We need a heavy-duty six-axis Stewart platform for test halls that tilt and shake vehicle cabins, seats and instrument racks. Customers want a motion base that runs all day in a dusty indoor hall, with no hydraulics. It has to carry 500 kg, centred, with the load's centre of mass up to 300 mm above the deck. From mid-height, one motion at a time, I want ±125 mm up and down, ±180 mm in both sideways directions, ±15° roll and pitch and ±25° yaw. It should reach 500 mm/s and 5 m/s² vertically. If the power fails, the load must stay where it is.

Parked, the deck's top can't be higher than 1 m, and the machine must stand inside a 1.8 m circle on the floor. Keep it under 350 kg so that a hall's ordinary lifting gear can place it. Fixtures up to 900 mm across must sit fully on the deck; they bolt down with twelve M10 on our usual 200 mm grid. The floor takes M16 anchors. It's fed from our standard control cabinet: six 230 V servo drives, each with one power and one signal lead ending in an M17 circular plug. All twelve should plug in along one side. A failed leg has to be changed on site with hand tools, with the deck propped up.

We'll build about 30 a year. It's a mid-priced machine, well below the laboratory-grade ones, but nobody buys this class for being cheap. Remember who we are: a small turning and milling shop with two fitters. There's no money for casting patterns or moulds, and any tooling has to be modest enough to pay back at these numbers.

**Design reasoning**

**What one leg must do**

I start with the parked machine, because there the legs lean most in plain heave. The deck, its joints and the rods add about 125 kg to the 500 kg payload. With the legs 37.5° from upright, each bears 625 × 9.81 / (6 × 0.793) = 1.3 kN. Accelerating upward at 5 m/s² makes it 1.9 kN. With the load's centre 300 mm up, I estimate 2.2 kN at the end of any single motion and 3.8 kN in the worst combined pose.

The lower joints stand in pairs 723 mm out and 154 mm apart, the upper ones 402 mm out and 125 mm apart. A leg is 863 mm between pins when parked and 986 mm at mid-height. These are the lengths the brief asks for:

- heave ±125 mm: 883 to 1,094 mm
- sideways ±180 mm: 903 to 1,093 mm
- roll or pitch ±15°: 902 to 1,077 mm
- yaw ±25°: 914 to 1,090 mm

A stroke of 253 mm, from 863 to 1,116 mm, covers them all with about 20 mm to spare at each end. It gives 300 mm of heave in all. I don't want more: by my estimate the linkage can turn singular at about 300 mm of leg travel, and the solid stops must come before that.

**Motor in line, load led round it**

The motor could be folded back beside the cylinder, which would save about 300 mm of length. But a 108 mm motor beside a 104 mm barrel makes a leg over 210 mm deep, with the motor's weight hung to one side, and it needs a belt and a housing for it. The 1 m loading height leaves room for the long leg, so the motor goes in line and turns the screw through a jaw coupling.

The leg's force must not pass through the motor. The foot, milled from 7075, carries four Ø14 stainless posts that run past the motor's notched corners to the bearing block and middle plate. At the drive's peak each post takes about 2 kN.

The ball screw is 25 × 10. At 3,000 rpm it gives 500 mm/s; vertical speed at the top of the stroke needs only 0.88 × 500 = 441 mm/s from the leg. A 5 mm lead would stop at 250 mm/s. A 20 mm lead would turn the motor's rated 4.8 N m into only 1.36 kN, which barely holds the parked load. With 10 mm and 90% efficiency I get 2.7 kN rated and 8.1 kN from the 14.3 N m peak. The accelerating load takes 3.4 N m, before the spindle's own inertia.

A pair of 7204 angular-contact bearings takes the screw's thrust. A spring-applied 12 N m brake sits on the motor shaft and holds 12 × 2π / 0.010 = 7.5 kN, friction left out.

**Joints that let the deck tilt**

Ball joints would need fewer pieces, but stock rod ends swing about 15° each way, and the deck's tilt alone uses that up. I use an eye that swivels in a round flange, crossed by a pin in a fork. The same flange, eye and pin serve all twelve places. Since a key stops the rod turning, the upper fork must twist freely on the rod, or the six legs would bind. It turns between two roller thrust bearings.

The eye's Ø25 stem runs in two tapered roller bearings. Where it leaves the upper bearing, a Ø24 relief ends 37.5 mm from the pin. With the full 8.1 kN sideways, bending there is 8,100 × 37.5 / 1,357 = 224 MPa. If a leg overruns onto its buffer with its drive braking, I estimate up to 19 kN, or 525 MPa, so the eye is 42CrMo4 tempered to at least 650 MPa yield. Without power the buffer gives about 7.4 mm: 3.4 × 7.4 = 25 kN. But the rotor and screw, with about 0.0005 kg m², act on the leg like 0.0005 × (2π / 0.010)² = 197 kg, and stopping them from 0.5 m/s takes 197 × 0.5² / 0.0074 = 6.7 kN, which stays inside the cylinder. The eye bears the other 18 kN, or about 500 MPa; a brake that closes at that very moment can add up to 7.5 kN, and 25,500 × 37.5 / 1,357 = 705 MPa would be over the yield. The drives must slow the legs early enough to rule that out. The hardened Ø18 pin turns in bronze bushes and is greased through its head.

**Cylinder and ends of travel**

The barrel has an 80 mm bore, and its profile carries the screw channels and the switch slots. The piston holds the ball nut and runs on a PTFE-bronze band; the Ø40 chromed steel rod runs in a PTFE-lined bush. At full stroke, band and bush are only 63 mm apart. I accept that because a leg pinned at both ends sees little side load beyond its own weight and inertia.

Each drive slows its leg before the end. A limit switch trips 1 mm past the stroke, a polyurethane buffer starts at 2 mm, and a solid stop follows 11 mm on, for 279 mm between stops. At 3.4 kN/mm a buffer takes ½ × 3.4 × 11² = 206 J.

**Plates and shop work**

Deck and base are 44 mm 6061 plate, thick enough for the 29 mm deep joint seats. The Ø1,000 deck weighs about 92 kg; in steel it would be 267 kg. A solid Ø1,600 base disc would weigh 239 kg, so I mill an open three-cornered base with arms 200 mm wide. All joint seats of a plate are cut in one set-up.

At 180 legs a year, two extrusion dies are the main tooling I ask for, beside a broach and a drilling jig. One makes the motor housing, the other the barrel; sawn lengths then need boring, facing, drilling, tapping and, in the barrel, a broached groove. Nearly everything else is turned from bar or slugs, or milled from plate. Motor kit, brake, encoder, screws, bearings and seals are bought.

**Cables, assembly and changing a leg**

Each leg has a power and a signal cable with a plug at both ends, running in a free loop to outlets on the base. A fixed harness in a covered duct underneath leads to twelve M17 sockets in the rear side, 46 mm apart, which leaves about 25 mm for fingers between plugs.

The fitters build the cylinder first, then the bearing block and posts, then plug on the finished motor and close it with rear cap and foot. Swivels go on base and deck, the legs are pinned to the base, and the deck is lowered onto them. To change a leg they prop the deck, pull two pins and undo two plugs.

**Check against the brief**

- Payload 500 kg: met at rest, 1.3 kN against 2.7 kN rated. The 2.2 kN at the ends of single motions is to be tested.
- Travels: met, by the leg lengths above.
- 500 mm/s: met, 567 mm/s at the slowest place.
- 5 m/s²: 1.9 kN against 8.1 kN peak; motor heating is to be tested.
- Holding without power: 7.5 kN against an estimated 3.8 kN, or 4.1 kN once legs have run on to their buffers; to be tested.
- Parked height: met, 872 mm.
- Floor circle: met. The base fits 1.6 m, and no motor reaches more than 85 mm from its leg's axis, which gives about 1.62 m.
- Mass: about 300 kg by estimate, under 350 kg; to be weighed.
- Fixtures: met, with a Ø1,000 deck and twelve M10 on the 200 mm grid.
- Anchors and cabinet: met, with six M16 holes and twelve M17 sockets on one side.
- Leg change with hand tools: met, with two pins on three M3 screws each, and two plugs.
- All-day running in dust: to be tested. The cylinder is sealed and breathes through a filter, but the pins' side gaps are open and rely on fresh grease to flush them. The life of screws and bearings, and the fatigue strength of the eyes' notched stems, must be calculated before release.
- Tooling: two dies, a broach and a jig, no patterns or moulds. Price and the tooling's payback: not costed; both need quotes first.

Some weak spots are left to the controller. When a leg stands square to the deck, its twist and upper swivel line up and the joint loses a freedom, so every leg must stay 8° off that. Some combined poses load a leg beyond its rated force at rest and must be barred. If all six legs overran at full speed into the worst corner, I estimate that the buffers would just stop them with the drives braking; on the brakes alone they would strike the solid stops hard. Either way the legs and their joints would have to be stripped and inspected. A joint that breaks there could drop the load. So each drive must slow its leg so early that, if the power fails, brakes and buffers stop a loaded deck short of the solid stops with no more force than the eyes can bear. The slowing distance and speeds for this are still to be worked out, and a test must show this before release.

design.py (build123d, millimetres) builds the pieces and their assembly, and ends with product, the parts list, where each made piece names the folder of its shop programs. Its other words: bodies: what moves as one, the first standing still; joins: how the copies of a body hold; joints: a tree, each at 0 in the pose drawn; stops: copies that meet at the end of a range; loops: pins that close a linkage; couples: gears, screws, belts and cables; cables: drawn only; order: each copy with the way it comes from, and how far; show: about six seconds of the product at work; carries: the load of its use; yearly: how many are made in a year; spec: the ratings, loads, sizes and flows of such a product; drives: what moves each axis; tools: tool points with their payload. Part 1 of 3:

FILE: design.py
"""Heavy-duty six-axis Stewart platform: 500 kg on six in-line electric cylinders of 253 mm stroke."""

import math

from build123d import *


# Fits and threads
SLIP, PRESS, SEAT, RUN = 0.05, 0.04, 0.01, 0.04  # on the shaft's diameter: pilot, press fit, bearing seat, plain bearing
SHRINK, SEAL_TIGHT = 0.09, 0.3  # in the warmed motor housing; a seal's jacket and lip
CLOSING = 2 / 3  # the share of its interference by which a pressed bush's bore closes
SHIELD_CLOSING = 0.4  # the same for the bearing seat of the shrunk-in front shield
LEAD_IN = 0.5
PITCH = {2.5: 0.45, 3: 0.5, 4: 0.7, 5: 0.8, 6: 1, 8: 1.25, 10: 1.5, 16: 1.5}
CLEAR = {2.5: 2.9, 3: 3.4, 4: 4.5, 5: 5.5, 6: 6.6, 8: 9, 10: 10.5, 16: 18}
HEAD_ROOM = {5: 9.5, 6: 11, 16: 26}
KEY_W, KEY_L, KEY_SUNK, KEY_PLAY = 5, 14, 3, 0.3  # DIN 6885 A 5 x 5

# Bearings, seals and locknuts: bore, outside, width
SWIVEL_BEARING = (25, 47, 15)  # 32005 X
THRUST_BEARING = (20, 47, 14)  # 7204 B-2RS
TWIST_BEARING, TWIST_WASHER = (15, 28, 9), (16, 2.75)  # 81102 TN, 28 kN static; its housing washer's bore and thickness
TWIST_BUSH, ROD_BUSH = (15, 17, 10), (40, 44, 20)  # ISO 3547, PTFE-lined
FRONT_BEARING = (25, 47, 12)  # 6005-2RS
REAR_BEARING = (17, 35, 10)  # 6003-2RS
SWIVEL_SEAL, SCREW_SEAL, WIPER = (30, 47, 7), (25, 35, 7), (40, 50, 5)
TWIST_SEAL, TWIST_GROOVE = (25, 2), 2.7  # O-ring: bore and cord; its groove's width
THRUST_SHIM = (37, 46.9, 0.3)  # DIN 988, chosen at assembly so that the outer rings are nipped
KM5, KM4, KM2, KM5_PITCH, FINE = (25, 38, 7), (20, 32, 6), (15, 25, 5), 1.5, 1
KM_SLOT = (4, 2)  # width, depth
MB5, MB2 = (25, 32, 42, 1.25, 5, 23), (15, 21, 28, 1, 4, 13.5)  # DIN 5406 tab washers: bore, flat, over the tabs, thickness; the tongue's width, and the bore across it
MB_TABS, MB_LEAN, TONGUE_PLAY = 13, 25, 0.3
SWIVEL_SPACER = (25.1, 31)  # between a swivel's two bearing cones

# The six legs
LOW_R, LOW_HALF = 723, 77  # a lower pair: from the centre, and half its spacing
HIGH_R, HIGH_HALF = 402, 62.5
LEG_L = 863  # pin to pin, as it stands
PIN_H = 50  # pin over the base, or under the deck
STROKE, OVERTRAVEL, SQUEEZE = 253, 2, 11  # from the parked pose, for 300 of heave; from each end on to its buffer; from there to a solid stop
# The linkage would turn singular at 300 from end to end; the solid stops leave it 279. Resting on the buffers in the worst pose, with 500 kg
# at 300 over the deck, a leg bears 4.1 kN, or 5.9 kN with the load 200 off centre: the brake holds 7.5 kN, and the drive backs out with 8 kN

# Base and deck
PLATE_T, PLATE_EDGE = 44, 1
DECK_D = 1000
PAYLOAD_GRID, PAYLOAD_THREAD = 200, 20  # twelve M10
BASE_R, BASE_CORNER = 800, 30
SIDE_AT, SIDE_R = 400, 1750  # the hollow sides: least distance from the centre, radius
ARM_W, OPENING_CORNER = 200, 15
ANCHORS_R, ANCHOR_SUNK = (680, 770), 17  # two M16 between the legs of each corner
SEAT_DEPTH, SEAT_THREAD = 29, 15  # for a joint flange
DUCT_WALL, DUCT_W, DUCT_DEPTH, DUCT_END, DUCT_CORNER = 24, 64, 22, 650, 12  # cable duct in the underside, two cables deep
COVER_T, COVER_SUNK, COVER_LAP, COVER_PLAY, COVER_THREAD = 2, 4.5, 14, 0.5, 10
COVER_SCREWS_AT = (-480, -160, 160, 480)  # along each side
OUTLET_AT, PLUG_PITCH = 280, 46  # a leg's two outlets, from the middle of its side; 25 of finger room between plugs
WELL_L, WELL_W, WELL_DEPTH = 100, 72, 34  # room for the harness to bend under the outlets, and behind the socket bar
BAY_W, BAY_TO = 600, 445  # socket bay in the rear side
BAR_L, BAR_T, BAR_SUNK, BAR_THREAD, PANEL_STUB = 599, 20, 5.5, 13.5, 12  # flush with the hollow side
BAR_SCREWS_X, BAR_EARTH_X = (-4 * PLUG_PITCH, 0, 4 * PLUG_PITCH), 285

# Swivel joint
FLANGE_D, FLANGE_RIM, FLANGE_ROUND, FLANGE_TOP_D, FLANGE_H = 108, 9, 7, 64, 22
FLANGE_PCD, FLANGE_GRIP = 82, 7
SPIGOT_D, SWIVEL_RIB_D, SWIVEL_RIB = 60, 41, 3
EYE_R, EYE_W, EYE_CROWN, NECK_D = 23, 22, 22.5, SWIVEL_SEAL[0]
EYE_BORE, STEM_END, STEM_THREAD = 22, 27, 10
STEM_RELIEF, STEM_RELIEF_D, STEM_ROOT = 2.5, 24, 1  # a rounded undercut where the stem bends most
BUSH_L, BUSH_D, BUSH_FACE_D, BUSH_PLAY = 10, 28, 23, 0.15
PIN_D, PIN_HEAD_D, PIN_HEAD_T = 18, 42, 4
PIN_PCD, PIN_SINK, PIN_RELIEF, PIN_RELIEF_D, PIN_ROOT = 30, 6.72, 2.5, 15.8, 1  # three ISO 10642 M3, and the grinding relief
GREASE_AT, GREASE_HOLE, GREASE_GROOVE = 8, 2, (19, 2)  # the pin feeds a groove in each bush, so far from the eye's middle
NIPPLE_FLATS, NIPPLE_H, NIPPLE_THREAD = 7, 3, 6  # DIN 3405 A M6, in the pin's head
FORK_W, FORK_GAP, EAR_R = 58, 32, 22

# Cylinder: heights along the leg from its lower pin; +y is its outer side
SQUARE, SQUARE_CORNER, POST_PITCH, POST_D = 110, 8, 86, 14
FOOT_Z, FOOT_T, EAR_ROOT, EAR_KNEE = 30, 12, 52, 20
POST_SEAT, POST_SUNK, POST_THREAD, POST_FLATS, POST_FLATS_Z, STUD_PLAIN = 14.2, 2, 18, 12, (24, 36), 4
REAR_CAP_Z, REAR_STEP_Z, REAR_CAP_D, REAR_STEP_D = 46, 60, 104, 96
MOTOR_Z, MOTOR_W, NOTCH_R = 85, 108, 8.5
SOCKET_X, SIGNAL_Z, POWER_Z, SOCKET_W = 14, 112, 131, 22
SOCKET_H, SOCKET_CORNER, SOCKET_AXIS, SOCKET_NOSE, SOCKET_NOSE_D = 24, 8, 14, 8, 17
SOCKET_FLANGE, SOCKET_FLANGE_T, SOCKET_HOLE, SOCKET_SPIGOT, SOCKET_THREAD = 27, 2.5, 16, 3, 6.3  # on four M2.5
PLUG_D, PLUG_L, PLUG_NUT_L = 21, 50, 18
CABLE_D, CLAMP_Z, CLAMP_W, CLAMP_FOOT, CLAMP_THREAD = 9, 165, 12, 3, 8.1  # a saddle on the side toward the other leg of the pair
CLAMP_CABLES, CLAMP_SCREWS, CLAMP_BITE = 5.5, 17, 0.4  # each side of its middle; into the sheaths
LEAD_D, LEAD_GROOVE, LEAD_MOUTH, LEAD_Y = 2.5, 2.6, 2.2, 52.2  # the switch leads clip into two grooves of the motor's inner face
M8_Z, M8_Y, M8_SEAT, M8_COLLAR, M8_STUB, M8_NOSE = 71, 48, 12, (11, 2), 8, 7  # their sockets in the rear cap, IEC 61076-2-104
M8_PLUG_D, M8_PLUG_L, M8_TAIL = 10, 21, (7, 16, 16)  # the plug's tail: diameter, how far out, length
BLOCK_Z, MIDDLE_Z, BARREL_Z, CAP_Z = 355, 363, 378, 756
MIDDLE_ROUND, CAP_ROUND = 3, 5  # the middle plate's upper edge; both ends of the front cap's cone
BARREL_D, BARREL_FLAT, RIB_PCD, RIB_D = 90, 46, 92, 12
PORTS_Z, PORT_D, PORT_HEAD, PORT_THREAD = (490, 590), 8, (10, 1.5), 5  # grease plug and breather, M8 x 1
BREATHER_BORE = 5
CAP_D, CAP_RIM, CAP_TOP_D, CAP_H, CAP_GRIP = 108, 6, 62, 24, 4
ROD_D, ROD_PLAY = 40, 0.08
ROD_FORK_DROP, ROD_FORK_THROAT, ROD_FORK_CONE = 43, 28, (46, 74, 12)  # below the upper pin; its cone: from, to, high

# Inside the motor
REAR_CAP_BORE, REAR_CAP_FLOOR, REAR_CAP_PCD, REAR_CAP_THREAD, LIP_D, LIP_H = 80, 3, 88, 7, 83, 1.5
ORING_D, ORING_CORD, ORING_GROOVE = 95, 1.5, (2.2, 1.15)
SHIELD_T, PILOT_H, SHIELD_BORE, WAVE_T, WIRE_HOLE, WIRE_PCD = 10, 5, 26, 1, 6.5, 73
TIE_AT, TIE_L, TIE_SUNK = (48, 28), 270, 6.5
TIE_WAY = 6  # the tie bolts' holes in the housing stay as extruded, with room for the profile's scatter
HOUSING_BORE, STATOR_D, SHIELD_D, BLOCK_PILOT_D = 84, 90, 88, 86
BOARD_D, BOARD_T, STANDOFF_L, STANDOFF_PCD = 76, 1.6, 30, 66
ENCODER_D, ENCODER_H, ENCODER_EARS, ENCODER_EAR_T = 40, 18, 46, 2
ENCODER_HUB, ENCODER_FLOOR, ENCODER_THREAD = (9, 16, 14), 2, 8  # a cup, drawn onto the shaft's end by a central screw
BRAKE_D, BRAKE_H, BRAKE_PCD, BRAKE_HUB_D, BRAKE_DISC = 66, 35, 56, 26, (47, 24, 4)  # disc: diameter, height, thickness
BRAKE_PILOT_D, BRAKE_PILOT_H, ENCODER_PILOT_H = 40, 2.5, 2  # the rear shield centres the brake on a spigot, and the encoder in its bore
EARTH_AT, EARTH_THREAD, LUG_T, EARTH_WASHER = (-27.5, -27.5), 9.5, 0.8, (5.3, 10, 0.6)  # DIN 6798 A, under and over the lug
STACK_Z, STACK_L, STATOR_BORE, WINDING = 153, 80, 53.5, (56, 84, 11)
ROTOR_D, ROTOR_BORE, SHAFT_WAIST, SHAFT_COLLAR = 52, 26, 24, 30
FRONT_SHIELD_Z, FRONT_SHIELD_T, FRONT_LIP_D = 250, 15, 43
COUPLING_Z, COUPLING_D, COUPLING_BORE, HUB_L, JAW_GAP, JAW_ANGLE, JAW_ROOT = 268, 40, 14, 17, 16, 40, 19
HUB_SLIT, HUB_SCREW_AT = 1.5, (-13.5, 4.5)  # the seat of the M5 that draws the slit shut
THRUST_Z, BOSS_D, BOSS_LIP, BOSS_LIP_D, MIDDLE_PILOT_D = 328, 62, 5, 41, 72

# Inside the barrel
BORE, BARREL_THREAD, BARREL_PILOT, CAP_PILOT, BARREL_SCREW_SUNK = 80, 19, 3, 7, 7
WAY_W, WAY_Y = 12, 44  # the groove of the guide key, broached and hard anodised
SLOT_X, SLOT_Y, SLOT_D, SLOT_MOUTH = 13.5, 43.4, 4.2, 2.8  # C-slots for 4 mm cylinder switches
SWITCH_L, SWITCH_PAST = 20, 1  # a switch trips so far past the stroke's end, and stays tripped up to the solid stop
MAGNET_FRINGE = 5.5  # a magnet's field trips its switch so far ahead of the magnet's end
BUFFER_D, BUFFER_BORE, BUFFER_T, BUFFER_SEAT, BUFFER_TIGHT = 70, 53, 34, 3, 0.6  # polyurethane of 98 Shore A, 70 MPa: 3.4 kN a mm, 205 J in all
# From full speed in a tilted pose a buffer gives 5.5 while the drive brakes, 7.4 without power, and 10.2 if the drive pushes on; it fills 84% of its room at most
WELL_D, LOW_BUFFER_Z, SEAL_SUNK, NOSE_D, NOSE_RELIEF, SEAL_LIP_D = 76, 369, 1, (40, 46.5), 1.2, 30
SCREW_D, SCREW_LEAD, SCREW_END_Z, TIP_D, TIP_L, TIP_PLAY, TIP_THREAD = 25, 10, 734, 15, 16, 0.4, 14
NUT_D, NUT_L, NUT_FLANGE_D, NUT_FLATS, NUT_FLANGE_T, NUT_PCD, NUT_THREAD = 40, 44, 62, 48, 10, 51, 18  # DIN 69051
NUT_TURN, LUBE_THREAD, LUBE_WAY = 67.5, 8, 3  # so turned, the M6 lube port in its flange faces the grease plug, which it meets at 72 of stroke
PISTON_D, BAND_D, BAND_W, BAND_EDGE, BAND_PLAY = 79, 77, 9.7, 4, 0.1
SKIRT_D, SKIRT_L, SKIRT_NOTCH, PISTON_NECK_D = 63, 12, 12, 50  # the skirt takes the nut's flange; the neck is the solid stop outward
STRIKER_D, STRIKER_T, STRIKER_GRIP, STRIKER_PILOT, STRIKER_NOSE_D, STRIKER_BORE = 74, 8, 4, 2.5, 46, 28  # its nose is the solid stop inward
VENT_D, VENT_PCD, ROD_VENT_D, ROD_VENT_H = 7, 64, 5, 45  # air crosses the piston beside the nut's flats, and leaves the hollow rod through the neck
GUIDE_L, GUIDE_CORNER, GUIDE_Y, GUIDE_PLAY, GUIDE_SIDE_PLAY, GUIDE_TIGHT = 46, 3, 34, 0.3, 0.12, 0.08  # a flank of 146 mm2: 0.8 MPa at the rated torque
MAGNET_L, MAGNET_W, MAGNET_T, MAGNET_SEAT, MAGNET_Y = 25, 5, 4, 5.1, 30  # twice the 12 from a switch's trip to the solid stop
ROD_BORE, ROD_STUD, ROD_STUD_L, ROD_STUD_PITCH, ROD_RELIEF, PISTON_THREAD = 28, 36, 16, 1.5, (33.7, 3), 15
CAP_LIP_D, CAP_LIP = 41, 2
TWIST_Z, TWIST_RIB, TWIST_THREAD, TWIST_ROOM = 782, 11, 8, 28.2  # a thrust bearing each side of the gland's rib
GLAND_THREAD, GLAND_L, GLAND_HEAD, GLAND_FLATS, GLAND_RELIEF, GLAND_PILOT, GLAND_SKIRT = 34, 10, 6, 36, (34.4, 2), 32, 2

# What follows from these
ARC_AT = SIDE_AT + SIDE_R
DUCT_R = SIDE_R + ARM_W - DUCT_WALL
DUCT_TIP = ARC_AT / 2 - math.sqrt((SIDE_R + ARM_W + OPENING_CORNER) ** 2 - 0.75 * ARC_AT**2) + OPENING_CORNER + DUCT_WALL  # of its inner wall, from the centre
BAR_H = WELL_DEPTH - COVER_SUNK
POST_Z = FOOT_Z + FOOT_T - POST_SUNK
POST_L, STUD_L = BLOCK_Z - POST_Z, BARREL_Z - BLOCK_Z - LEAD_IN
HOUSING_Z = MOTOR_Z + SHIELD_T
HOUSING_L, BARREL_L = BLOCK_Z - HOUSING_Z, CAP_Z - BARREL_Z
BRAKE_Z = HOUSING_Z + PILOT_H
REAR_BEARING_Z = BRAKE_Z - REAR_BEARING[2]
FRONT_SEAT = FRONT_BEARING[1] + 2 * SEAT + SHIELD_CLOSING * SHRINK
RECESS_Z = MOTOR_Z + LIP_H
BOARD_Z = RECESS_Z - STANDOFF_L - BOARD_T
SHAFT_Z = RECESS_Z - ENCODER_H + ENCODER_FLOOR
SCREW_Z = COUPLING_Z + HUB_L + JAW_GAP
THRUST_TOP = THRUST_Z + 2 * THRUST_BEARING[2]
NOSE_Z = THRUST_TOP + THRUST_SHIM[2]
TOP_BUFFER_Z = CAP_Z - CAP_PILOT + BUFFER_SEAT - BUFFER_T
STOP_L = BUFFER_T - SQUEEZE
STRIKER_Z = LOW_BUFFER_Z + BUFFER_T + OVERTRAVEL + STRIKER_T
PISTON_Z = STRIKER_Z + NUT_FLANGE_T
PISTON_BODY = TOP_BUFFER_Z - OVERTRAVEL - STROKE - PISTON_Z
PISTON_L = PISTON_BODY + STOP_L
GUIDE_W = WAY_W - GUIDE_SIDE_PLAY
GUIDE_Z, MAGNET_Z = PISTON_Z + (PISTON_BODY - SKIRT_L) / 2, PISTON_Z + PISTON_BODY / 2
SWITCH_OFF = MAGNET_L / 2 + MAGNET_FRINGE + SWITCH_PAST  # from its magnet's middle, at the stroke's end
SWITCHES_Z = (MAGNET_Z - SWITCH_OFF, MAGNET_Z + STROKE + SWITCH_OFF)
RIB_Z = TWIST_Z + TWIST_BEARING[2]
COLLAR_Z = RIB_Z + TWIST_RIB + TWIST_BEARING[2]
TWIST_SEAL_Z = (COLLAR_Z + LEG_L - ROD_FORK_DROP) / 2
GLAND_Z = RIB_Z - GLAND_SKIRT
GLAND_H = LEG_L - ROD_FORK_DROP - LEAD_IN - GLAND_Z
ROD_Z = PISTON_Z + PISTON_L - ROD_STUD_L
ROD_L = GLAND_Z + GLAND_H - GLAND_HEAD - ROD_Z
ROD_RECESS = TWIST_Z - KM2[2] - ROD_Z
ROD_BUSH_TOP = CAP_H - WIPER[2] - CAP_LIP
SPIGOT_L = SWIVEL_RIB + SWIVEL_BEARING[2]
BRAKE_KEY_Z, MOTOR_KEY_Z, SCREW_KEY_Z = BRAKE_Z + BRAKE_H / 2, COUPLING_Z + HUB_L / 2, SCREW_Z + HUB_L / 2

UP = (Align.CENTER, Align.CENTER, Align.MIN)
DOWN = (Align.CENTER, Align.CENTER, Align.MAX)
OVER, OUTWARD, INWARD = Rot(180, 0, 0), Rot(-90, 0, 0), Rot(90, 0, 0)
CUT = Mode.SUBTRACT


def turned(point, angle):
    return Vector(point).rotate(Axis.Z, angle)


def circle_of(pcd, count, start=0):
    return [tuple(turned((pcd / 2, 0), start + 360 * k / count))[:2] for k in range(count)]


def corners(x, y):
    return [(x, y), (-x, y), (-x, -y), (x, -y)]


def on_arc(radius, along, side=0):
    """A point of the base on an arc about the centre of a hollow side (0: the rear one), so far from its middle toward +x."""
    return turned((along, ARC_AT - math.sqrt(radius**2 - along**2)), 120 * side)


def arc_place(radius, along, side=0):
    """That point as a place, with x along the arc and y away from the base."""
    return Pos(on_arc(radius, along, side)) * Rot(0, 0, 120 * side + math.degrees(math.asin(along / radius)))


# Where the legs stand: a pair at each corner, the left leg first
PAIRS = [(120 * corner, hand) for corner in range(3) for hand in (-1, 1)]
LOW_XY = [turned((hand * LOW_HALF, -LOW_R), angle) for angle, hand in PAIRS]
HIGH_XY = [turned((-hand * HIGH_HALF, -HIGH_R), angle + 60 * hand) for angle, hand in PAIRS]
DECK_Z = PLATE_T + 2 * PIN_H + math.sqrt(LEG_L**2 - (HIGH_XY[0] - LOW_XY[0]).length ** 2)
LOW = [p + Vector(0, 0, PLATE_T + PIN_H) for p in LOW_XY]
HIGH = [p + Vector(0, 0, DECK_Z - PIN_H) for p in HIGH_XY]
ALONG = [(high - low).normalized() for low, high in zip(LOW, HIGH)]
ACROSS = [Vector(0, 0, 1).cross(along).normalized() for along in ALONG]
LEGS = [Location(Plane(*frame)) for frame in zip(LOW, ACROSS, ALONG)]
FORKS = LEGS + [leg * Pos(0, 0, LEG_L) for leg in LEGS]
EYES = [Location(Plane(p, x, (0, 0, way))) for pins, way in ((LOW, 1), (HIGH, -1)) for p, x in zip(pins, ACROSS)]
FLANGES = [Pos(p) * flip * Pos(0, 0, -PIN_H) for pins, flip in ((LOW, Pos()), (HIGH, OVER)) for p in pins]
PINS = [fork * Pos(-FORK_W / 2, 0, 0) * Rot(0, 90, 0) for fork in FORKS]

# Hole patterns
FLANGE_HOLES = circle_of(FLANGE_PCD, 6, 30)
PIN_HOLES = circle_of(PIN_PCD, 3)
POST_HOLES = corners(POST_PITCH / 2, POST_PITCH / 2)
TIE_HOLES = corners(*TIE_AT)
RIB_HOLES = circle_of(RIB_PCD, 6)
SLOTS = [(-SLOT_X, -SLOT_Y), (SLOT_X, -SLOT_Y)]
NUT_HOLES = [p for start in (-45, 0, 45) for p in circle_of(NUT_PCD, 2, NUT_TURN + start)]
VENT_HOLES = circle_of(VENT_PCD, 2, NUT_TURN + 90)
NOTCH_ANGLES = (90, NUT_TURN + 90, NUT_TURN - 90)  # in the piston's skirt: for the grease nipple and both vents
LUBE_PORT = Pos(0, NUT_FLANGE_D / 2, -NUT_FLANGE_T / 2) * OUTWARD
REAR_CAP_HOLES = circle_of(REAR_CAP_PCD, 4)
STANDOFF_HOLES = circle_of(STANDOFF_PCD, 3, 30)
ENCODER_HOLES = circle_of(ENCODER_EARS, 2)
BRAKE_HOLES = circle_of(BRAKE_PCD, 3, 90)
WIRE_AT = (SOCKET_X, math.sqrt((WIRE_PCD / 2) ** 2 - SOCKET_X**2))
SOCKET_HOLES = {"signal": (SOCKET_X, SIGNAL_Z), "power": (-SOCKET_X, POWER_Z)}
SOCKET_SCREWS = corners(SOCKET_W / 2, SOCKET_W / 2)
SOCKET_SEATS = {kind: Pos(x, MOTOR_W / 2, z) * OUTWARD * Rot(0, 0, 180) for kind, (x, z) in SOCKET_HOLES.items()}
CLAMP_SEATS = {hand: Pos(hand * MOTOR_W / 2, 0, CLAMP_Z) * Rot(0, 90 * hand, 0) for hand in (-1, 1)}
CLAMP_HOLES = [(0, -CLAMP_SCREWS), (0, CLAMP_SCREWS)]
M8_SEATS = [Pos(x, -M8_Y, M8_Z) * INWARD for x, _ in SLOTS]
PAYLOAD_HOLES = [p for x, y in ((1, 1), (3, 1), (1, 3)) for p in corners(x * PAYLOAD_GRID / 2, y * PAYLOAD_GRID / 2)]
ANCHOR_HOLES = [p for radius in ANCHORS_R for p in circle_of(2 * radius, 3, 30)]
WELLS = [arc_place(DUCT_R - DUCT_W / 2, hand * OUTLET_AT, angle // 120 - hand) for angle, hand in PAIRS]
OUTLETS = {kind: [well * Pos(0, way * PLUG_PITCH / 2, PLATE_T) * Rot(0, 0, -90 * hand) for well, (_, hand) in zip(WELLS, PAIRS)] for kind, way in (("signal", 1), ("power", -1))}
COVER_HOLES = [tuple(on_arc(DUCT_R + COVER_LAP / 2, 0, side))[:2] for side in range(3)]
COVER_HOLES += [tuple(on_arc(DUCT_R - DUCT_W - COVER_LAP / 2, along, side))[:2] for side in range(3) for along in COVER_SCREWS_AT if side or abs(along) > BAY_W / 2]
COVER_HOLES += [tuple(on_arc(SIDE_R + BAR_T, way * (BAY_W + COVER_LAP) / 2))[:2] for way in (-1, 1)]
BAR = Pos(0, SIDE_AT, COVER_SUNK)
BAR_HOLES = [tuple(on_arc(SIDE_R + BAR_T / 2, x))[:2] for x in BAR_SCREWS_X]
BAR_SOCKETS = [arc_place(SIDE_R, way * (k + 0.5) * PLUG_PITCH) * Pos(0, 0, PLATE_T / 2) * OUTWARD for way in (1, -1) for k in range(6)]  # from the middle out: power, signal
BAR_EARTH = arc_place(SIDE_R, BAR_EARTH_X) * Pos(0, 0, PLATE_T / 2) * OUTWARD
BOARD_PLUGS = {"signal": (12, 28), "encoder": (-28, -4), "in": (-12, -28), "out": (12, -28)}


def section(*steps):
    """Half the section of a turned piece, from (diameter, height); a third number breaks that corner by a chamfer."""
    points = [Vector(d / 2, z) for d, z, *_ in steps]
    outline = []
    for k, (point, step) in enumerate(zip(points, steps)):
        neighbours = (points[k - 1], points[(k + 1) % len(points)])
        outline += [point + (other - point).normalized() * step[2] for other in neighbours] if len(step) > 2 else [point]
    return Plane.XZ * Face(Wire.make_polygon(outline))


def ring(bore, outside, low, high, edge=LEAD_IN):
    return section((bore, low, edge), (outside, low, edge), (outside, high, edge), (bore, high, edge))


def level(points, z):
    return [(x, y, z) for x, y in points]


def drill_depth(size, thread):
    return thread + 2 * PITCH[size]


def plain_hole(d, depth):
    Cylinder(d / 2, depth, align=DOWN, mode=CUT)


def tapped_hole(size, thread):
    plain_hole(size, thread)
    plain_hole(size - PITCH[size], drill_depth(size, thread))


def seat_mouth(d):
    Cone(d / 2 - LEAD_IN, d / 2 + LEAD_IN, 2 * LEAD_IN, align=DOWN, mode=CUT)


def socket_seats(places, depth):
    with Locations(*places):
        plain_hole(SOCKET_HOLE, depth)
        with Locations(*SOCKET_SCREWS):
            tapped_hole(2.5, SOCKET_THREAD)


def keyseat(d, z, way=1):
    with BuildSketch(Plane((way * (d / 2 - KEY_SUNK), 0, z), (0, 0, 1), (way, 0, 0))) as seat:
        SlotOverall(KEY_L, KEY_W)
    extrude(seat.sketch, KEY_W, mode=CUT)


def keyway(bore, length):
    Box(bore / 2 + KEY_W - KEY_SUNK + KEY_PLAY, KEY_W, length, align=(Align.MIN, Align.CENTER, Align.MIN), mode=CUT)


def tongue_slot(washer, end, seat):
    """The slot in a stem, from its end to past the seat of a tab washer, as a sketch on its floor."""
    bore, *_, width, across = washer
    with BuildSketch(Plane((across - bore / 2 - TONGUE_PLAY, 0, (end + seat) / 2), (0, 0, 1), (1, 0, 0)), mode=Mode.PRIVATE) as slot:
        SlotCenterToCenter(seat - end, width + TONGUE_PLAY)
    return slot.sketch


# ---- Base and deck


def three_cornered(side_r, corner, reach=BASE_R):
    with BuildSketch(mode=Mode.PRIVATE) as plan:
        Circle(reach)
        with PolarLocations(ARC_AT, 3, 90):
            Circle(side_r, mode=CUT)
        fillet(plan.vertices(), corner)
    return plan.sketch


def well_plan(more=0):
    with BuildSketch(mode=Mode.PRIVATE) as plan:
        with Locations(*WELLS):
            RectangleRounded(WELL_L + 2 * more, WELL_W + 2 * more, DUCT_CORNER + more)
    return plan.sketch


def duct_plan(more=0):
    """The ring of the cable duct with the wells and the socket bay, wider all round by so much."""
    island = three_cornered(DUCT_R + more, OPENING_CORNER + DUCT_WALL - more)
    outside, wells = three_cornered(DUCT_R - DUCT_W - more, DUCT_CORNER + more, DUCT_END + more), well_plan(more)
    with BuildSketch(mode=Mode.PRIVATE) as plan:
        add(outside)
        Rectangle(BAY_W + 2 * more, BAY_TO, align=(Align.CENTER, Align.MIN))
        add(island, mode=CUT)
        add(wells)
    return plan.sketch


def bay_plan():
    start = ARC_AT - DUCT_R + DUCT_W / 2
    with BuildSketch(mode=Mode.PRIVATE) as plan:
        with Locations((0, start)):
            RectangleRounded(BAY_W, BAY_TO - start, DUCT_CORNER, align=(Align.CENTER, Align.MIN))
    return plan.sketch


def flange_seats(places):
    with Locations(*places):
        plain_hole(SPIGOT_D, SEAT_DEPTH)
        seat_mouth(SPIGOT_D)
        with Locations(*FLANGE_HOLES):
            tapped_hole(6, SEAT_THREAD)


def make_base():
    with BuildPart() as base:
        extrude(three_cornered(SIDE_R, BASE_CORNER), PLATE_T)
        extrude(three_cornered(SIDE_R + ARM_W, OPENING_CORNER), PLATE_T, mode=CUT)
        chamfer(base.faces().sort_by(Axis.Z)[-1].edges(), PLATE_EDGE)
        flange_seats([Pos(p.X, p.Y, PLATE_T) for p in LOW_XY])
        with Locations(*level(ANCHOR_HOLES, PLATE_T)):
            CounterBoreHole(CLEAR[16] / 2, HEAD_ROOM[16] / 2, ANCHOR_SUNK)
        # cable duct, its cover's rebate, the wells under the outlets and the socket bay
        extrude(duct_plan(COVER_LAP), COVER_SUNK, mode=CUT)
        extrude(duct_plan(), DUCT_DEPTH, mode=CUT)
        extrude(well_plan(), WELL_DEPTH, mode=CUT)
        extrude(bay_plan(), WELL_DEPTH, mode=CUT)
        socket_seats(OUTLETS["signal"] + OUTLETS["power"], PLATE_T - WELL_DEPTH)
        with Locations(*[Pos(x, y, COVER_SUNK) * OVER for x, y in COVER_HOLES]):
            tapped_hole(4, COVER_THREAD)
        with Locations(*level(BAR_HOLES, PLATE_T)):
            CounterBoreHole(CLEAR[5] / 2, HEAD_ROOM[5] / 2, BAR_SUNK)
    return base.part


def make_duct_cover():
    with BuildPart() as cover:
        extrude(duct_plan(COVER_LAP - COVER_PLAY), COVER_T)
        with Locations((0, ARC_AT)):
            Hole(SIDE_R + COVER_PLAY)
        with Locations(*COVER_HOLES):
            Hole(CLEAR[4] / 2)
    return cover.part


def make_socket_bar():
    with BuildPart() as bar:
        with BuildSketch():
            with Locations((0, SIDE_R)):
                Circle(SIDE_R + BAR_T)
                Circle(SIDE_R, mode=CUT)
            Rectangle(BAR_L, BAR_L, mode=Mode.INTERSECT)
        extrude(amount=BAR_H)
        for places, d in ((BAR_SOCKETS, 16), ([BAR_EARTH], 5)):
            with Locations(*[BAR.inverse() * place * Pos(0, 0, 1) for place in places]):
                plain_hole(d, BAR_T + 2)
        with Locations(*[(x, y - SIDE_AT, BAR_H) for x, y in BAR_HOLES]):
            tapped_hole(5, BAR_THREAD)
    return bar.part


def make_deck():
    with BuildPart() as deck:
        revolve(section((0, 0), (DECK_D, 0, PLATE_EDGE), (DECK_D, PLATE_T, PLATE_EDGE), (0, PLATE_T)))
        flange_seats([Pos(p) * OVER for p in HIGH_XY])
        with Locations(*level(PAYLOAD_HOLES, PLATE_T)):
            tapped_hole(10, PAYLOAD_THREAD)
    return deck.part


# ---- Swivel joint, the same at both ends of a leg


def make_joint_flange():
    seat = SWIVEL_BEARING[1] - 2 * SEAT  # N7
    with BuildPart() as flange:
        revolve(section((seat, -SPIGOT_L, LEAD_IN), (SPIGOT_D - SLIP, -SPIGOT_L, 1), (SPIGOT_D - SLIP, 0), (FLANGE_D, 0, LEAD_IN),
                        (FLANGE_D, FLANGE_RIM), (FLANGE_TOP_D, FLANGE_H), (seat, FLANGE_H, LEAD_IN), (seat, 0),
                        (SWIVEL_RIB_D, 0), (SWIVEL_RIB_D, -SWIVEL_RIB), (seat, -SWIVEL_RIB)))
        fillet(flange.edges().filter_by(GeomType.CIRCLE).filter_by_position(Axis.Z, FLANGE_RIM, FLANGE_RIM), FLANGE_ROUND)
        with Locations(*level(FLANGE_HOLES, FLANGE_H)):
            CounterBoreHole(CLEAR[6] / 2, HEAD_ROOM[6] / 2, FLANGE_H - FLANGE_GRIP, FLANGE_H)
    return flange.part


def make_swivel_eye():  # from quenched and tempered bar, 650 MPa yield at least
    stem, shoulder, end = SWIVEL_BEARING[0], SWIVEL_BEARING[2] - PIN_H, -PIN_H - STEM_END
    with BuildPart() as eye:
        Sphere(EYE_R)
        split(bisect_by=Plane.XY.offset(EYE_CROWN), keep=Keep.BOTTOM)
        revolve(section((0, end), (stem + SEAT, end, 1), (stem + SEAT, shoulder), (NECK_D, shoulder, LEAD_IN), (NECK_D, 0), (0, 0)))
        with BuildSketch(Plane.XZ):
            with Locations((STEM_RELIEF_D / 2, shoulder)):
                RectangleRounded(NECK_D, STEM_RELIEF, STEM_ROOT, align=(Align.MIN, Align.MAX))
        revolve(mode=CUT)
        with Locations(*[(way * (EYE_W + EYE_R) / 2, 0, 0) for way in (-1, 1)]):
            Box(EYE_R, 2 * EYE_R, 2 * EYE_R, mode=CUT)
        with Locations(Plane.YZ.offset(EYE_W / 2), Plane.ZY.offset(EYE_W / 2)):
            plain_hole(EYE_BORE, EYE_W)
            seat_mouth(EYE_BORE)
        extrude(tongue_slot(MB5, end, -PIN_H - SPIGOT_L), stem, mode=CUT)
    return eye.part


def make_swivel_spacer():  # faced to suit its pair of bearings, so that the locknut is drawn home at their preload
    with BuildPart() as spacer:
        revolve(ring(*SWIVEL_SPACER, 0, SWIVEL_RIB, 0.3))
    return spacer.part


def make_eye_bush():
    collar, bore = (FORK_GAP - EYE_W) / 2 - BUSH_PLAY, PIN_D + CLOSING * PRESS
    with BuildPart() as bush:
        revolve(section((bore, -BUSH_L, 0.3), (EYE_BORE + PRESS, -BUSH_L, LEAD_IN), (EYE_BORE + PRESS, 0), (BUSH_D, 0),
                        (BUSH_D, 1), (BUSH_FACE_D, collar), (bore, collar, LEAD_IN)))
        with Locations((0, 0, GREASE_AT - EYE_W / 2)):
            Cylinder(GREASE_GROOVE[0] / 2, GREASE_GROOVE[1], mode=CUT)
    return bush.part


def make_joint_pin():
    shank, relief = PIN_D - RUN, PIN_RELIEF_D
    with BuildPart() as pin:
        revolve(section((0, -PIN_HEAD_T), (PIN_HEAD_D, -PIN_HEAD_T, 1), (PIN_HEAD_D, 0), (relief, 0), (relief, PIN_RELIEF), (shank, PIN_RELIEF),
                        (shank, FORK_W + 1, 1), (0, FORK_W + 1)))
        fillet(pin.edges().filter_by(GeomType.CIRCLE).group_by(SortBy.RADIUS)[0], PIN_ROOT)
        with Locations(*[Pos(x, y, -PIN_HEAD_T) * OVER for x, y in PIN_HOLES]):
            CounterSinkHole(CLEAR[3] / 2, PIN_SINK / 2, PIN_HEAD_T, 90)
        with Locations(Pos(0, 0, -PIN_HEAD_T) * OVER):
            plain_hole(6, NIPPLE_THREAD + 2)
            plain_hole(6 - PITCH[6], PIN_HEAD_T + FORK_W / 2 + GREASE_AT + GREASE_HOLE)
        with Locations(*[Pos(0, PIN_D / 2, FORK_W / 2 + way * GREASE_AT) * OUTWARD for way in (-1, 1)]):  # square to the leg, where the pin isn't stressed
            plain_hole(GREASE_HOLE, PIN_D / 2)
    return pin.part


def pin_holes():
    with Locations(Plane.YZ.offset(FORK_W / 2), Plane.ZY.offset(FORK_W / 2)):
        plain_hole(PIN_D, FORK_W)
        seat_mouth(PIN_D)
    with Locations(Pos(-FORK_GAP / 2, 0, 0) * Rot(0, 90, 0)):
        with Locations(*PIN_HOLES):
            plain_hole(3, (FORK_W - FORK_GAP) / 2)


# ---- Foot and posts, which lead the leg's load round the motor


def ear_plan():
    lean = math.acos(EAR_R / math.hypot(EAR_ROOT / 2, EAR_KNEE)) - math.atan2(EAR_KNEE, EAR_ROOT / 2)
    touch = (EAR_R * math.cos(lean), -EAR_R * math.sin(lean))
    with BuildSketch(mode=Mode.PRIVATE) as plan:
        with BuildLine():
            Polyline(touch, (EAR_ROOT / 2, EAR_KNEE), (EAR_ROOT / 2, FOOT_Z), (-EAR_ROOT / 2, FOOT_Z), (-EAR_ROOT / 2, EAR_KNEE), (-touch[0], touch[1]))
            ThreePointArc((-touch[0], touch[1]), (0, -EAR_R), touch)
        make_face()
    return plan.sketch


def make_foot():
    ears = Plane.YZ * ear_plan()
    with BuildPart() as foot:
        extrude(ears, FORK_W / 2, both=True)
        Box(FORK_GAP, SQUARE, 2 * FOOT_Z, mode=CUT)
        with BuildSketch(Plane.XY.offset(FOOT_Z)):
            RectangleRounded(SQUARE, SQUARE, SQUARE_CORNER)
        extrude(amount=FOOT_T)
        with Locations(*level(POST_HOLES, FOOT_Z + FOOT_T)):
            CounterBoreHole(CLEAR[8] / 2, POST_SEAT / 2, POST_SUNK)
        pin_holes()
    return foot.part


def make_post():
    with BuildPart() as post:
        revolve(section((0, 0), (POST_D, 0, LEAD_IN), (POST_D, POST_L), (10, POST_L), (10, POST_L + STUD_L, 1), (0, POST_L + STUD_L)))
        with Locations(OVER):
            tapped_hole(8, POST_THREAD)
        with Locations(*[(0, way * (POST_FLATS + POST_D) / 2, POST_FLATS_Z[0]) for way in (-1, 1)]):
            Box(POST_D, POST_D, POST_FLATS_Z[1] - POST_FLATS_Z[0], align=UP, mode=CUT)
    return post.part


# ---- Motor


def motor_plan():
    with BuildSketch(mode=Mode.PRIVATE) as plan:
        Rectangle(MOTOR_W, MOTOR_W)
        with GridLocations(POST_PITCH + 2 * NOTCH_R, POST_PITCH + 2 * NOTCH_R, 2, 2):
            RectangleRounded(4 * NOTCH_R, 4 * NOTCH_R, NOTCH_R, mode=CUT)
        fillet(plan.vertices().filter_by(lambda v: max(abs(v.X), abs(v.Y)) > MOTOR_W / 2 - 0.1), 1)
    return plan.sketch


def housing_plan():
    """The extrusion, with its holes for the tie bolts and two grooves for the switch leads."""
    outside = motor_plan()
    with BuildSketch(mode=Mode.PRIVATE) as plan:
        add(outside)
        Circle(HOUSING_BORE / 2, mode=CUT)
        with Locations(*TIE_HOLES):
            Circle(TIE_WAY / 2, mode=CUT)
        with Locations(*[(x, -LEAD_Y) for x, _ in SLOTS]):
            Circle(LEAD_GROOVE / 2, mode=CUT)
            Rectangle(LEAD_MOUTH, LEAD_GROOVE, align=(Align.CENTER, Align.MAX), mode=CUT)
    return plan.sketch


def make_motor_housing():
    stack, shield, pilot = STACK_Z + STACK_L - HOUSING_Z, FRONT_SHIELD_Z + FRONT_SHIELD_T - HOUSING_Z, HOUSING_L - PILOT_H - 1
    with BuildPart() as housing:
        extrude(housing_plan(), HOUSING_L)
        revolve(section((0, 0), (STATOR_D + 1, 0), (STATOR_D, LEAD_IN), (STATOR_D, stack), (SHIELD_D, stack), (SHIELD_D, shield), (0, shield)), mode=CUT)
        revolve(section((0, pilot), (BLOCK_PILOT_D, pilot), (BLOCK_PILOT_D, HOUSING_L - LEAD_IN), (BLOCK_PILOT_D + 1, HOUSING_L), (0, HOUSING_L)), mode=CUT)
        socket_seats([Pos(0, 0, -HOUSING_Z) * seat for seat in SOCKET_SEATS.values()], MOTOR_W / 4)
        with Locations(*[Pos(0, 0, -HOUSING_Z) * seat for seat in CLAMP_SEATS.values()]):  # on both sides, so that one housing serves every leg
            with Locations(*CLAMP_HOLES):
                tapped_hole(4, CLAMP_THREAD)
    return housing.part


def make_rear_shield():
    top, seat = SHIELD_T + PILOT_H, REAR_BEARING_Z - WAVE_T - MOTOR_Z
    groove, spigot, crown = ORING_D + ORING_CORD, BRAKE_PILOT_D - SLIP, top + BRAKE_PILOT_H
    with BuildPart() as shield:
        extrude(motor_plan(), SHIELD_T)
        revolve(section((0, SHIELD_T), (STATOR_D - SLIP, SHIELD_T), (STATOR_D - SLIP, top, LEAD_IN), (spigot, top), (spigot, crown, LEAD_IN), (0, crown)))
        revolve(section((0, 0), (LIP_D + 0.6, 0), (LIP_D, 0.3), (LIP_D, LIP_H), (SHIELD_BORE, LIP_H, 0.3), (SHIELD_BORE, seat), (REAR_BEARING[1], seat),
                        (REAR_BEARING[1], crown - LEAD_IN), (REAR_BEARING[1] + 1, crown), (0, crown)), mode=CUT)
        with BuildSketch():
            Circle((groove + ORING_GROOVE[0]) / 2)
            Circle((groove - ORING_GROOVE[0]) / 2, mode=CUT)
        extrude(amount=ORING_GROOVE[1], mode=CUT)
        with Locations(*[Pos(x, y) * OVER for x, y in TIE_HOLES]):
            CounterBoreHole(CLEAR[5] / 2, HEAD_ROOM[5] / 2, TIE_SUNK)
        with Locations(*[Pos(x, y) * OVER for x, y in REAR_CAP_HOLES]):
            tapped_hole(3, REAR_CAP_THREAD)
        for holes, d in (([WIRE_AT], WIRE_HOLE), (BRAKE_HOLES, 4), (STANDOFF_HOLES + ENCODER_HOLES, 3)):
            with Locations(*level(holes, top)):
                plain_hole(d, top)
        with Locations((*EARTH_AT, top)):
            tapped_hole(5, EARTH_THREAD)
    return shield.part


def make_rear_cap():
    step, rim = REAR_STEP_Z - REAR_CAP_Z, MOTOR_Z - REAR_CAP_Z
    lip = rim + LIP_H - 0.2
    with BuildPart() as cap:
        revolve(section((0, 0), (REAR_STEP_D, 0, 1), (REAR_STEP_D, step), (REAR_CAP_D, step, 1), (REAR_CAP_D, rim, LEAD_IN), (LIP_D - 2 * SLIP, rim),
                        (LIP_D - 2 * SLIP, lip, 0.3), (REAR_CAP_BORE, lip), (REAR_CAP_BORE, REAR_CAP_FLOOR), (0, REAR_CAP_FLOOR)))
        with Locations(*REAR_CAP_HOLES):
            Hole(CLEAR[3] / 2)
        with Locations(*[Pos(0, 0, -REAR_CAP_Z) * seat for seat in M8_SEATS]):
            Cylinder(M8_SEAT / 2, M8_SEAT, align=UP, mode=CUT)
            plain_hole(8, M8_Y / 2)
    return cap.part


def make_front_shield():
    seat, width = FRONT_SEAT, FRONT_BEARING[2]  # G6 once shrunk in: the bearing slides in on retaining compound, and the wave washer holds it to the lip
    with BuildPart() as shield:
        revolve(section((seat, 0, LEAD_IN), (SHIELD_D + SHRINK, 0, LEAD_IN), (SHIELD_D + SHRINK, FRONT_SHIELD_T, LEAD_IN),
                        (FRONT_LIP_D, FRONT_SHIELD_T, LEAD_IN), (FRONT_LIP_D, width), (seat, width)))
    return shield.part


def make_motor_shaft():
    stack = STACK_Z + STACK_L
    steps = [(ENCODER_HUB[0] - 2 * SEAT, SHAFT_Z, REAR_BEARING_Z), (REAR_BEARING[0] + SEAT, REAR_BEARING_Z, BRAKE_Z + BRAKE_H),
             (SHAFT_WAIST, BRAKE_Z + BRAKE_H, STACK_Z), (ROTOR_BORE + PRESS, STACK_Z, stack)]
    back = [(SHAFT_COLLAR, stack, FRONT_SHIELD_Z), (FRONT_BEARING[0] + SEAT, FRONT_SHIELD_Z, COUPLING_Z), (COUPLING_BORE, COUPLING_Z, COUPLING_Z + HUB_L)]
    with BuildPart() as shaft:
        revolve(section((0, 0), *[p for d, low, high in steps for p in ((d, low - SHAFT_Z, LEAD_IN), (d, high - SHAFT_Z))],
                        *[p for d, low, high in back for p in ((d, low - SHAFT_Z), (d, high - SHAFT_Z, LEAD_IN))], (0, COUPLING_Z + HUB_L - SHAFT_Z)))
        keyseat(REAR_BEARING[0], BRAKE_KEY_Z - SHAFT_Z)
        keyseat(COUPLING_BORE, MOTOR_KEY_Z - SHAFT_Z)
        with Locations(OVER):
            tapped_hole(3, ENCODER_THREAD)
    return shaft.part


def make_bearing_block():
    """The motor's front flange, which holds the screw's thrust bearings."""
    top, seat = MIDDLE_Z - BLOCK_Z, THRUST_Z - BLOCK_Z
    with BuildPart() as block:
        with BuildSketch():
            RectangleRounded(MOTOR_W, MOTOR_W, SQUARE_CORNER - 1)
        extrude(amount=top)
        revolve(section((0, seat - BOSS_LIP), (BOSS_D, seat - BOSS_LIP, LEAD_IN), (BOSS_D, -PILOT_H), (BLOCK_PILOT_D - SLIP, -PILOT_H, LEAD_IN), (BLOCK_PILOT_D - SLIP, 0), (0, 0)))
        with Locations((0, 0, top)):
            plain_hole(BOSS_LIP_D, top - seat + BOSS_LIP)
            plain_hole(THRUST_BEARING[1], top - seat)
            plain_hole(MIDDLE_PILOT_D, PILOT_H)
            seat_mouth(MIDDLE_PILOT_D)
        with Locations((0, 0, top - PILOT_H)):
            seat_mouth(THRUST_BEARING[1])
        for holes, d in ((POST_HOLES, CLEAR[10]), (TIE_HOLES, 5)):
            with Locations(*level(holes, top)):
                plain_hole(d, top)
    return block.part


def make_leg_board():
    with BuildPart() as board:
        Cylinder(BOARD_D / 2, BOARD_T, align=UP)
        with Locations(*STANDOFF_HOLES):
            Hole(3.2 / 2)
    return board.part


# ---- Electric cylinder


def make_middle_plate():
    top, nose, well = BARREL_Z - MIDDLE_Z, NOSE_Z - MIDDLE_Z, LOW_BUFFER_Z - MIDDLE_Z
    pilot, rim = LEAD_IN - PILOT_H, top + BARREL_PILOT
    with BuildPart() as plate:
        with BuildSketch():
            RectangleRounded(SQUARE, SQUARE, SQUARE_CORNER)
        extrude(amount=top)
        fillet(plate.faces().sort_by(Axis.Z)[-1].edges(), MIDDLE_ROUND)
        revolve(section((0, nose), (NOSE_D[1], nose), (NOSE_D[1], pilot), (MIDDLE_PILOT_D - SLIP, pilot, LEAD_IN), (MIDDLE_PILOT_D - SLIP, 0),
                        (BORE - SLIP, 0), (BORE - SLIP, rim, LEAD_IN), (0, rim)))
        with Locations((0, 0, rim)):
            plain_hole(WELL_D, rim - well - BUFFER_SEAT)
            plain_hole(BUFFER_D, rim - well)
            plain_hole(SEAL_LIP_D, rim - nose)
        with Locations((0, 0, well + BUFFER_SEAT)):
            seat_mouth(BUFFER_D)
        with Locations((0, 0, well)):
            plain_hole(SCREW_SEAL[1], SCREW_SEAL[2] + SEAL_SUNK)
            seat_mouth(SCREW_SEAL[1])
        with Locations(Pos(0, 0, nose) * OVER):
            plain_hole(NOSE_D[0], NOSE_RELIEF)
        with Locations(*[Pos(x, y) * OVER for x, y in RIB_HOLES]):
            CounterBoreHole(CLEAR[6] / 2, HEAD_ROOM[6] / 2, BARREL_SCREW_SUNK)
        with Locations(*level(POST_HOLES, top)):
            plain_hole(10, top)
    return plate.part


def barrel_plan(stock=0):
    """The extrusion: a tube with two flats, six ribs round the screw channels, two switch slots and the guide key's groove; with stock to cut in bore and groove."""
    with BuildSketch(mode=Mode.PRIVATE) as plan:
        Circle(BARREL_D / 2)
        Rectangle(RIB_PCD / 2, 2 * BARREL_FLAT - 1)
        Rectangle(2 * SLOT_X + 2 * SLOT_D, 2 * BARREL_FLAT)
        with Locations(*RIB_HOLES):
            Circle(RIB_D / 2)
        Circle(BORE / 2 - stock, mode=CUT)
        with Locations(*RIB_HOLES):
            Circle((6 - PITCH[6]) / 2, mode=CUT)
        Rectangle(WAY_W - 2 * stock, WAY_Y - stock, align=(Align.CENTER, Align.MAX), mode=CUT)
        with Locations(*SLOTS):
            Circle(SLOT_D / 2, mode=CUT)
            Rectangle(SLOT_MOUTH, SLOT_D, align=(Align.CENTER, Align.MAX), mode=CUT)
    return plan.sketch


def make_barrel():
    with BuildPart() as barrel:
        extrude(barrel_plan(), BARREL_L)
        with Locations(OVER, Pos(0, 0, BARREL_L)):
            seat_mouth(BORE)
            with Locations(*RIB_HOLES):
                plain_hole(6, BARREL_THREAD)
        with Locations(*[Pos(0, BARREL_FLAT, z - BARREL_Z) * Rot(-90, 0, 0) for z in PORTS_Z]):
            plain_hole(PORT_D, BARREL_FLAT)
    return barrel.part

def make_front_cap():
    seat = BUFFER_SEAT - CAP_PILOT
    with BuildPart() as cap:
        revolve(section((BUFFER_D, -CAP_PILOT, LEAD_IN), (BORE - SLIP, -CAP_PILOT, LEAD_IN), (BORE - SLIP, 0), (CAP_D, 0, LEAD_IN), (CAP_D, CAP_RIM),
                        (CAP_TOP_D, CAP_H), (WIPER[1], CAP_H, LEAD_IN), (WIPER[1], CAP_H - WIPER[2]), (CAP_LIP_D, CAP_H - WIPER[2]),
                        (CAP_LIP_D, ROD_BUSH_TOP), (ROD_BUSH[1], ROD_BUSH_TOP), (ROD_BUSH[1], seat, LEAD_IN), (BUFFER_D, seat)))
        fillet(cap.edges().filter_by(GeomType.CIRCLE).filter_by(lambda e: (round(2 * e.radius), round(e.arc_center.Z)) in ((CAP_D, CAP_RIM), (CAP_TOP_D, CAP_H))), CAP_ROUND)
        with Locations(*level(RIB_HOLES, CAP_H)):
            CounterBoreHole(CLEAR[6] / 2, HEAD_ROOM[6] / 2, CAP_H - CAP_GRIP, CAP_H)
    return cap.part


def make_buffer():
    with BuildPart() as buffer:
        revolve(ring(BUFFER_BORE, BUFFER_D + BUFFER_TIGHT, 0, BUFFER_T))
    return buffer.part


def guide_plan(less=0):
    with BuildSketch(mode=Mode.PRIVATE) as plan:
        RectangleRounded(GUIDE_L - less, GUIDE_W - less, GUIDE_CORNER - less / 2)
    return plan.sketch


def magnet_plan():
    with BuildSketch(mode=Mode.PRIVATE) as plan:
        with GridLocations(0, 2 * SLOT_X, 1, 2):
            SlotCenterToCenter(MAGNET_L, MAGNET_SEAT)
    return plan.sketch


def notch_plan():
    with BuildSketch(mode=Mode.PRIVATE) as plan:
        with Locations(*[Rot(0, 0, angle) * Pos((SKIRT_D + PISTON_D) / 4, 0) for angle in NOTCH_ANGLES]):
            Rectangle(2 * SKIRT_NOTCH, SKIRT_NOTCH)
    return plan.sketch


def make_piston():
    groove = [(PISTON_D, BAND_EDGE), (BAND_D, BAND_EDGE), (BAND_D, BAND_EDGE + BAND_W), (PISTON_D, BAND_EDGE + BAND_W)]
    room = PISTON_L - PISTON_THREAD
    with BuildPart() as piston:
        revolve(section((NUT_D, 0, LEAD_IN), (SKIRT_D, 0), (SKIRT_D, -SKIRT_L, LEAD_IN), (PISTON_D, -SKIRT_L, LEAD_IN), *groove, (PISTON_D, PISTON_BODY, LEAD_IN),
                        (PISTON_NECK_D, PISTON_BODY), (PISTON_NECK_D, PISTON_L, LEAD_IN), (ROD_STUD, PISTON_L), (ROD_STUD, room), (NUT_D, room)))
        extrude(notch_plan(), -SKIRT_L, mode=CUT)
        with Locations(*[Pos(x, y) * OVER for x, y in NUT_HOLES]):
            tapped_hole(6, NUT_THREAD)
        for plan, y, z in ((guide_plan(GUIDE_TIGHT), GUIDE_Y, GUIDE_Z), (magnet_plan(), MAGNET_Y, MAGNET_Z)):
            extrude(Plane((0, -y, z - PISTON_Z), (0, 0, 1), (0, -1, 0)) * plan, PISTON_D / 2 - y, mode=CUT)
        with Locations(Pos(0, PISTON_D / 2, ROD_VENT_H) * OUTWARD):
            plain_hole(ROD_VENT_D, PISTON_D)
        with Locations(*level(VENT_HOLES, PISTON_BODY)):
            plain_hole(VENT_D, PISTON_BODY)
    return piston.part


def make_striker():
    """Covers the nut's flange, on the nut's own screws; its face meets the lower buffer, and its nose the middle plate."""
    pilot, end = SKIRT_D - SLIP, -STRIKER_T - STOP_L
    with BuildPart() as striker:
        revolve(section((STRIKER_BORE, end, LEAD_IN), (STRIKER_NOSE_D, end, LEAD_IN), (STRIKER_NOSE_D, -STRIKER_T), (STRIKER_D, -STRIKER_T, LEAD_IN),
                        (STRIKER_D, -STRIKER_PILOT, LEAD_IN), (pilot, -STRIKER_PILOT), (pilot, 0, LEAD_IN), (STRIKER_BORE, 0, LEAD_IN)))
        with Locations(*[Pos(x, y, end) * OVER for x, y in NUT_HOLES]):
            CounterBoreHole(CLEAR[6] / 2, HEAD_ROOM[6] / 2, -end - STRIKER_GRIP)
    return striker.part


def make_guide_key():  # a bearing grade of acetal with PTFE in it, which needs no grease
    with BuildPart() as key:
        extrude(guide_plan(), WAY_Y - GUIDE_Y - GUIDE_PLAY)
        chamfer(key.faces().filter_by(Plane.XY).edges(), LEAD_IN)
    return key.part


def make_tip_bush():
    with BuildPart() as bush:
        revolve(ring(TIP_D, ROD_BORE - TIP_PLAY, 0, TIP_L))
    return bush.part


def make_rod():
    outside, relief, stud = ROD_D - ROD_PLAY, ROD_RELIEF[0], ROD_STUD_L - ROD_RELIEF[1]
    recess, low, high = GLAND_RELIEF[0], ROD_L - GLAND_L, ROD_L - GLAND_L + GLAND_RELIEF[1]
    with BuildPart() as rod:
        revolve(section((ROD_BORE, 0, 1), (ROD_STUD, 0, 1), (ROD_STUD, stud), (relief, stud), (relief, ROD_STUD_L), (outside, ROD_STUD_L, LEAD_IN),
                        (outside, ROD_L, LEAD_IN), (GLAND_THREAD, ROD_L), (GLAND_THREAD, high), (recess, high), (recess, low),
                        (GLAND_PILOT, low), (GLAND_PILOT, ROD_RECESS), (ROD_BORE, ROD_RECESS)))
    return rod.part


def make_rod_gland():
    """Closes the rod and carries the twist bearings; its head is drawn down on the rod's end."""
    head, relief, rib = GLAND_H - GLAND_HEAD, GLAND_THREAD - 1.6 * FINE, GLAND_SKIRT + TWIST_RIB
    pilot, outside = GLAND_PILOT - SLIP, ROD_D - ROD_PLAY
    with BuildPart() as gland:
        revolve(section((TWIST_ROOM, 0), (pilot, 0, LEAD_IN), (pilot, head - GLAND_L), (GLAND_THREAD, head - GLAND_L + 1), (GLAND_THREAD, head - GLAND_RELIEF[1]),
                        (relief, head - GLAND_RELIEF[1]), (relief, head), (outside, head), (outside, GLAND_H, LEAD_IN), (TWIST_ROOM, GLAND_H, 1), (TWIST_ROOM, rib),
                        (TWIST_BUSH[1], rib, LEAD_IN), (TWIST_BUSH[1], GLAND_SKIRT), (TWIST_ROOM, GLAND_SKIRT)))
        with Locations(*[(way * (GLAND_FLATS + ROD_D) / 2, 0, head) for way in (-1, 1)]):  # spanner flats
            Box(ROD_D, ROD_D, GLAND_H, align=UP, mode=CUT)
    return gland.part


def make_rod_fork():
    shoulder, end, stem, collar = COLLAR_Z - LEG_L, TWIST_Z - LEG_L - TWIST_THREAD, TWIST_BEARING[0] - 2 * SEAT, TWIST_BEARING[1]
    low, high = (TWIST_SEAL_Z - LEG_L + way * TWIST_GROOVE / 2 for way in (-1, 1))
    groove = [(collar, low), (TWIST_SEAL[0], low), (TWIST_SEAL[0], high), (collar, high)]
    small, large, cone = ROD_FORK_CONE
    with BuildPart() as fork:
        with BuildSketch(Plane.YZ):
            Circle(EAR_R)
            Rectangle(2 * EAR_R, ROD_FORK_DROP, align=(Align.CENTER, Align.MAX))
        extrude(amount=FORK_W / 2, both=True)
        revolve(section((small, -ROD_FORK_DROP), (large, -ROD_FORK_DROP), (large, cone - ROD_FORK_DROP)), mode=CUT)
        with Locations((0, 0, -ROD_FORK_THROAT)):
            Box(FORK_GAP, FORK_W, FORK_W, align=UP, mode=CUT)
        revolve(section((0, end), (stem, end, 1), (stem, shoulder), (collar, shoulder, LEAD_IN), *groove, (collar, -ROD_FORK_DROP), (0, -ROD_FORK_DROP)))
        extrude(tongue_slot(MB2, end, TWIST_Z - LEG_L), stem, mode=CUT)
        pin_holes()
    return fork.part




def hex_socket(top, flats, depth):
    with BuildSketch(Plane.XY.offset(top)) as socket:
        RegularPolygon(flats / 2, 6, major_radius=False)
    extrude(socket.sketch, -depth, mode=CUT)


def make_cap_screw(d, length):
    head, flats = {2.5: (4.5, 2), 3: (5.5, 2.5), 4: (7, 3), 5: (8.5, 4), 6: (10, 5)}[d]
    with BuildPart() as screw:
        revolve(section((0, -length), (d, -length, d / 10), (d, 0), (head, 0), (head, d, d / 10), (0, d)))
        hex_socket(d, flats, 0.55 * d)
    return screw.part


def make_button_screw(d, length):
    head, high, flats = {4: (7.6, 2.2, 2.5), 5: (9.5, 2.75, 3), 6: (10.5, 3.3, 4), 8: (14, 4.4, 5)}[d]
    with BuildPart() as screw:
        revolve(section((0, -length), (d, -length, d / 12), (d, 0), (head, 0), (head, 0.15 * high), (0.8 * head, 0.65 * high), (0.48 * head, high), (0, high)))
        hex_socket(high, flats, 0.6 * high)
    return screw.part


def make_countersunk_screw(d, length):
    with BuildPart() as screw:
        revolve(section((0, -length), (d, -length, d / 10), (d, -0.62 * d), (2.24 * d, 0), (0, 0)))
        hex_socket(0, 2, 0.4 * d)
    return screw.part


def make_washer(bore, outside, thick):
    with BuildPart() as washer:
        revolve(section((bore, 0), (outside, 0), (outside, thick), (bore, thick)))
    return washer.part


def make_bearing_ring(bearing, inner, slant=0):
    """A ring with its half of the balls or rollers; with a slant, the race takes thrust from above."""
    bore, outside, width = bearing
    race = bore + 0.32 * (outside - bore)
    low, high, edge = race, race + slant * (outside - bore), 0.6 if slant else 0.4
    with BuildPart() as half:
        if inner:
            revolve(section((bore, 0, edge), (low, 0), (high, width), (bore, width, edge)))
        else:
            revolve(section((low + 0.1, 0), (outside, 0, 0.4), (outside, width, 0.4), (high + 0.1, width)))
    return half.part


def make_bearing_pair(bearing, inner):
    """Both inner or both outer rings of a matched pair, back to back."""
    width = bearing[2]
    with BuildPart() as pair:
        with Locations(Pos(0, 0, width), Pos(0, 0, width) * OVER):
            add(make_bearing_ring(bearing, inner, 0.3))
    return pair.part


def make_twist_ring(inner):
    """The housing washer of a roller thrust bearing, or its shaft washer with the rollers."""
    (bore, outside, width), (clear, thick) = TWIST_BEARING, TWIST_WASHER
    with BuildPart() as half:
        revolve(ring(bore, outside, thick, width, 0.3) if inner else ring(clear, outside, 0, thick, 0.3))
    return half.part


def make_lip_seal(seal, shaft):
    bore, outside, width = seal
    with BuildPart() as lip:
        revolve(section((outside - 3, 0), (outside + SEAL_TIGHT, 0), (outside + SEAL_TIGHT, width), (bore + 1, width), (shaft - SEAL_TIGHT, width / 2), (bore + 2, 1), (outside - 3, 1)))
    return lip.part


def make_locknut(nut):
    bore, outside, width = nut
    with BuildPart() as locknut:
        revolve(section((bore, 0), (bore + 5, 0), (outside, -1.5), (outside, -width), (bore, -width)))
        with PolarLocations(outside / 2, 4):
            Box(2 * KM_SLOT[1], KM_SLOT[0], 2 * width, mode=CUT)
    return locknut.part
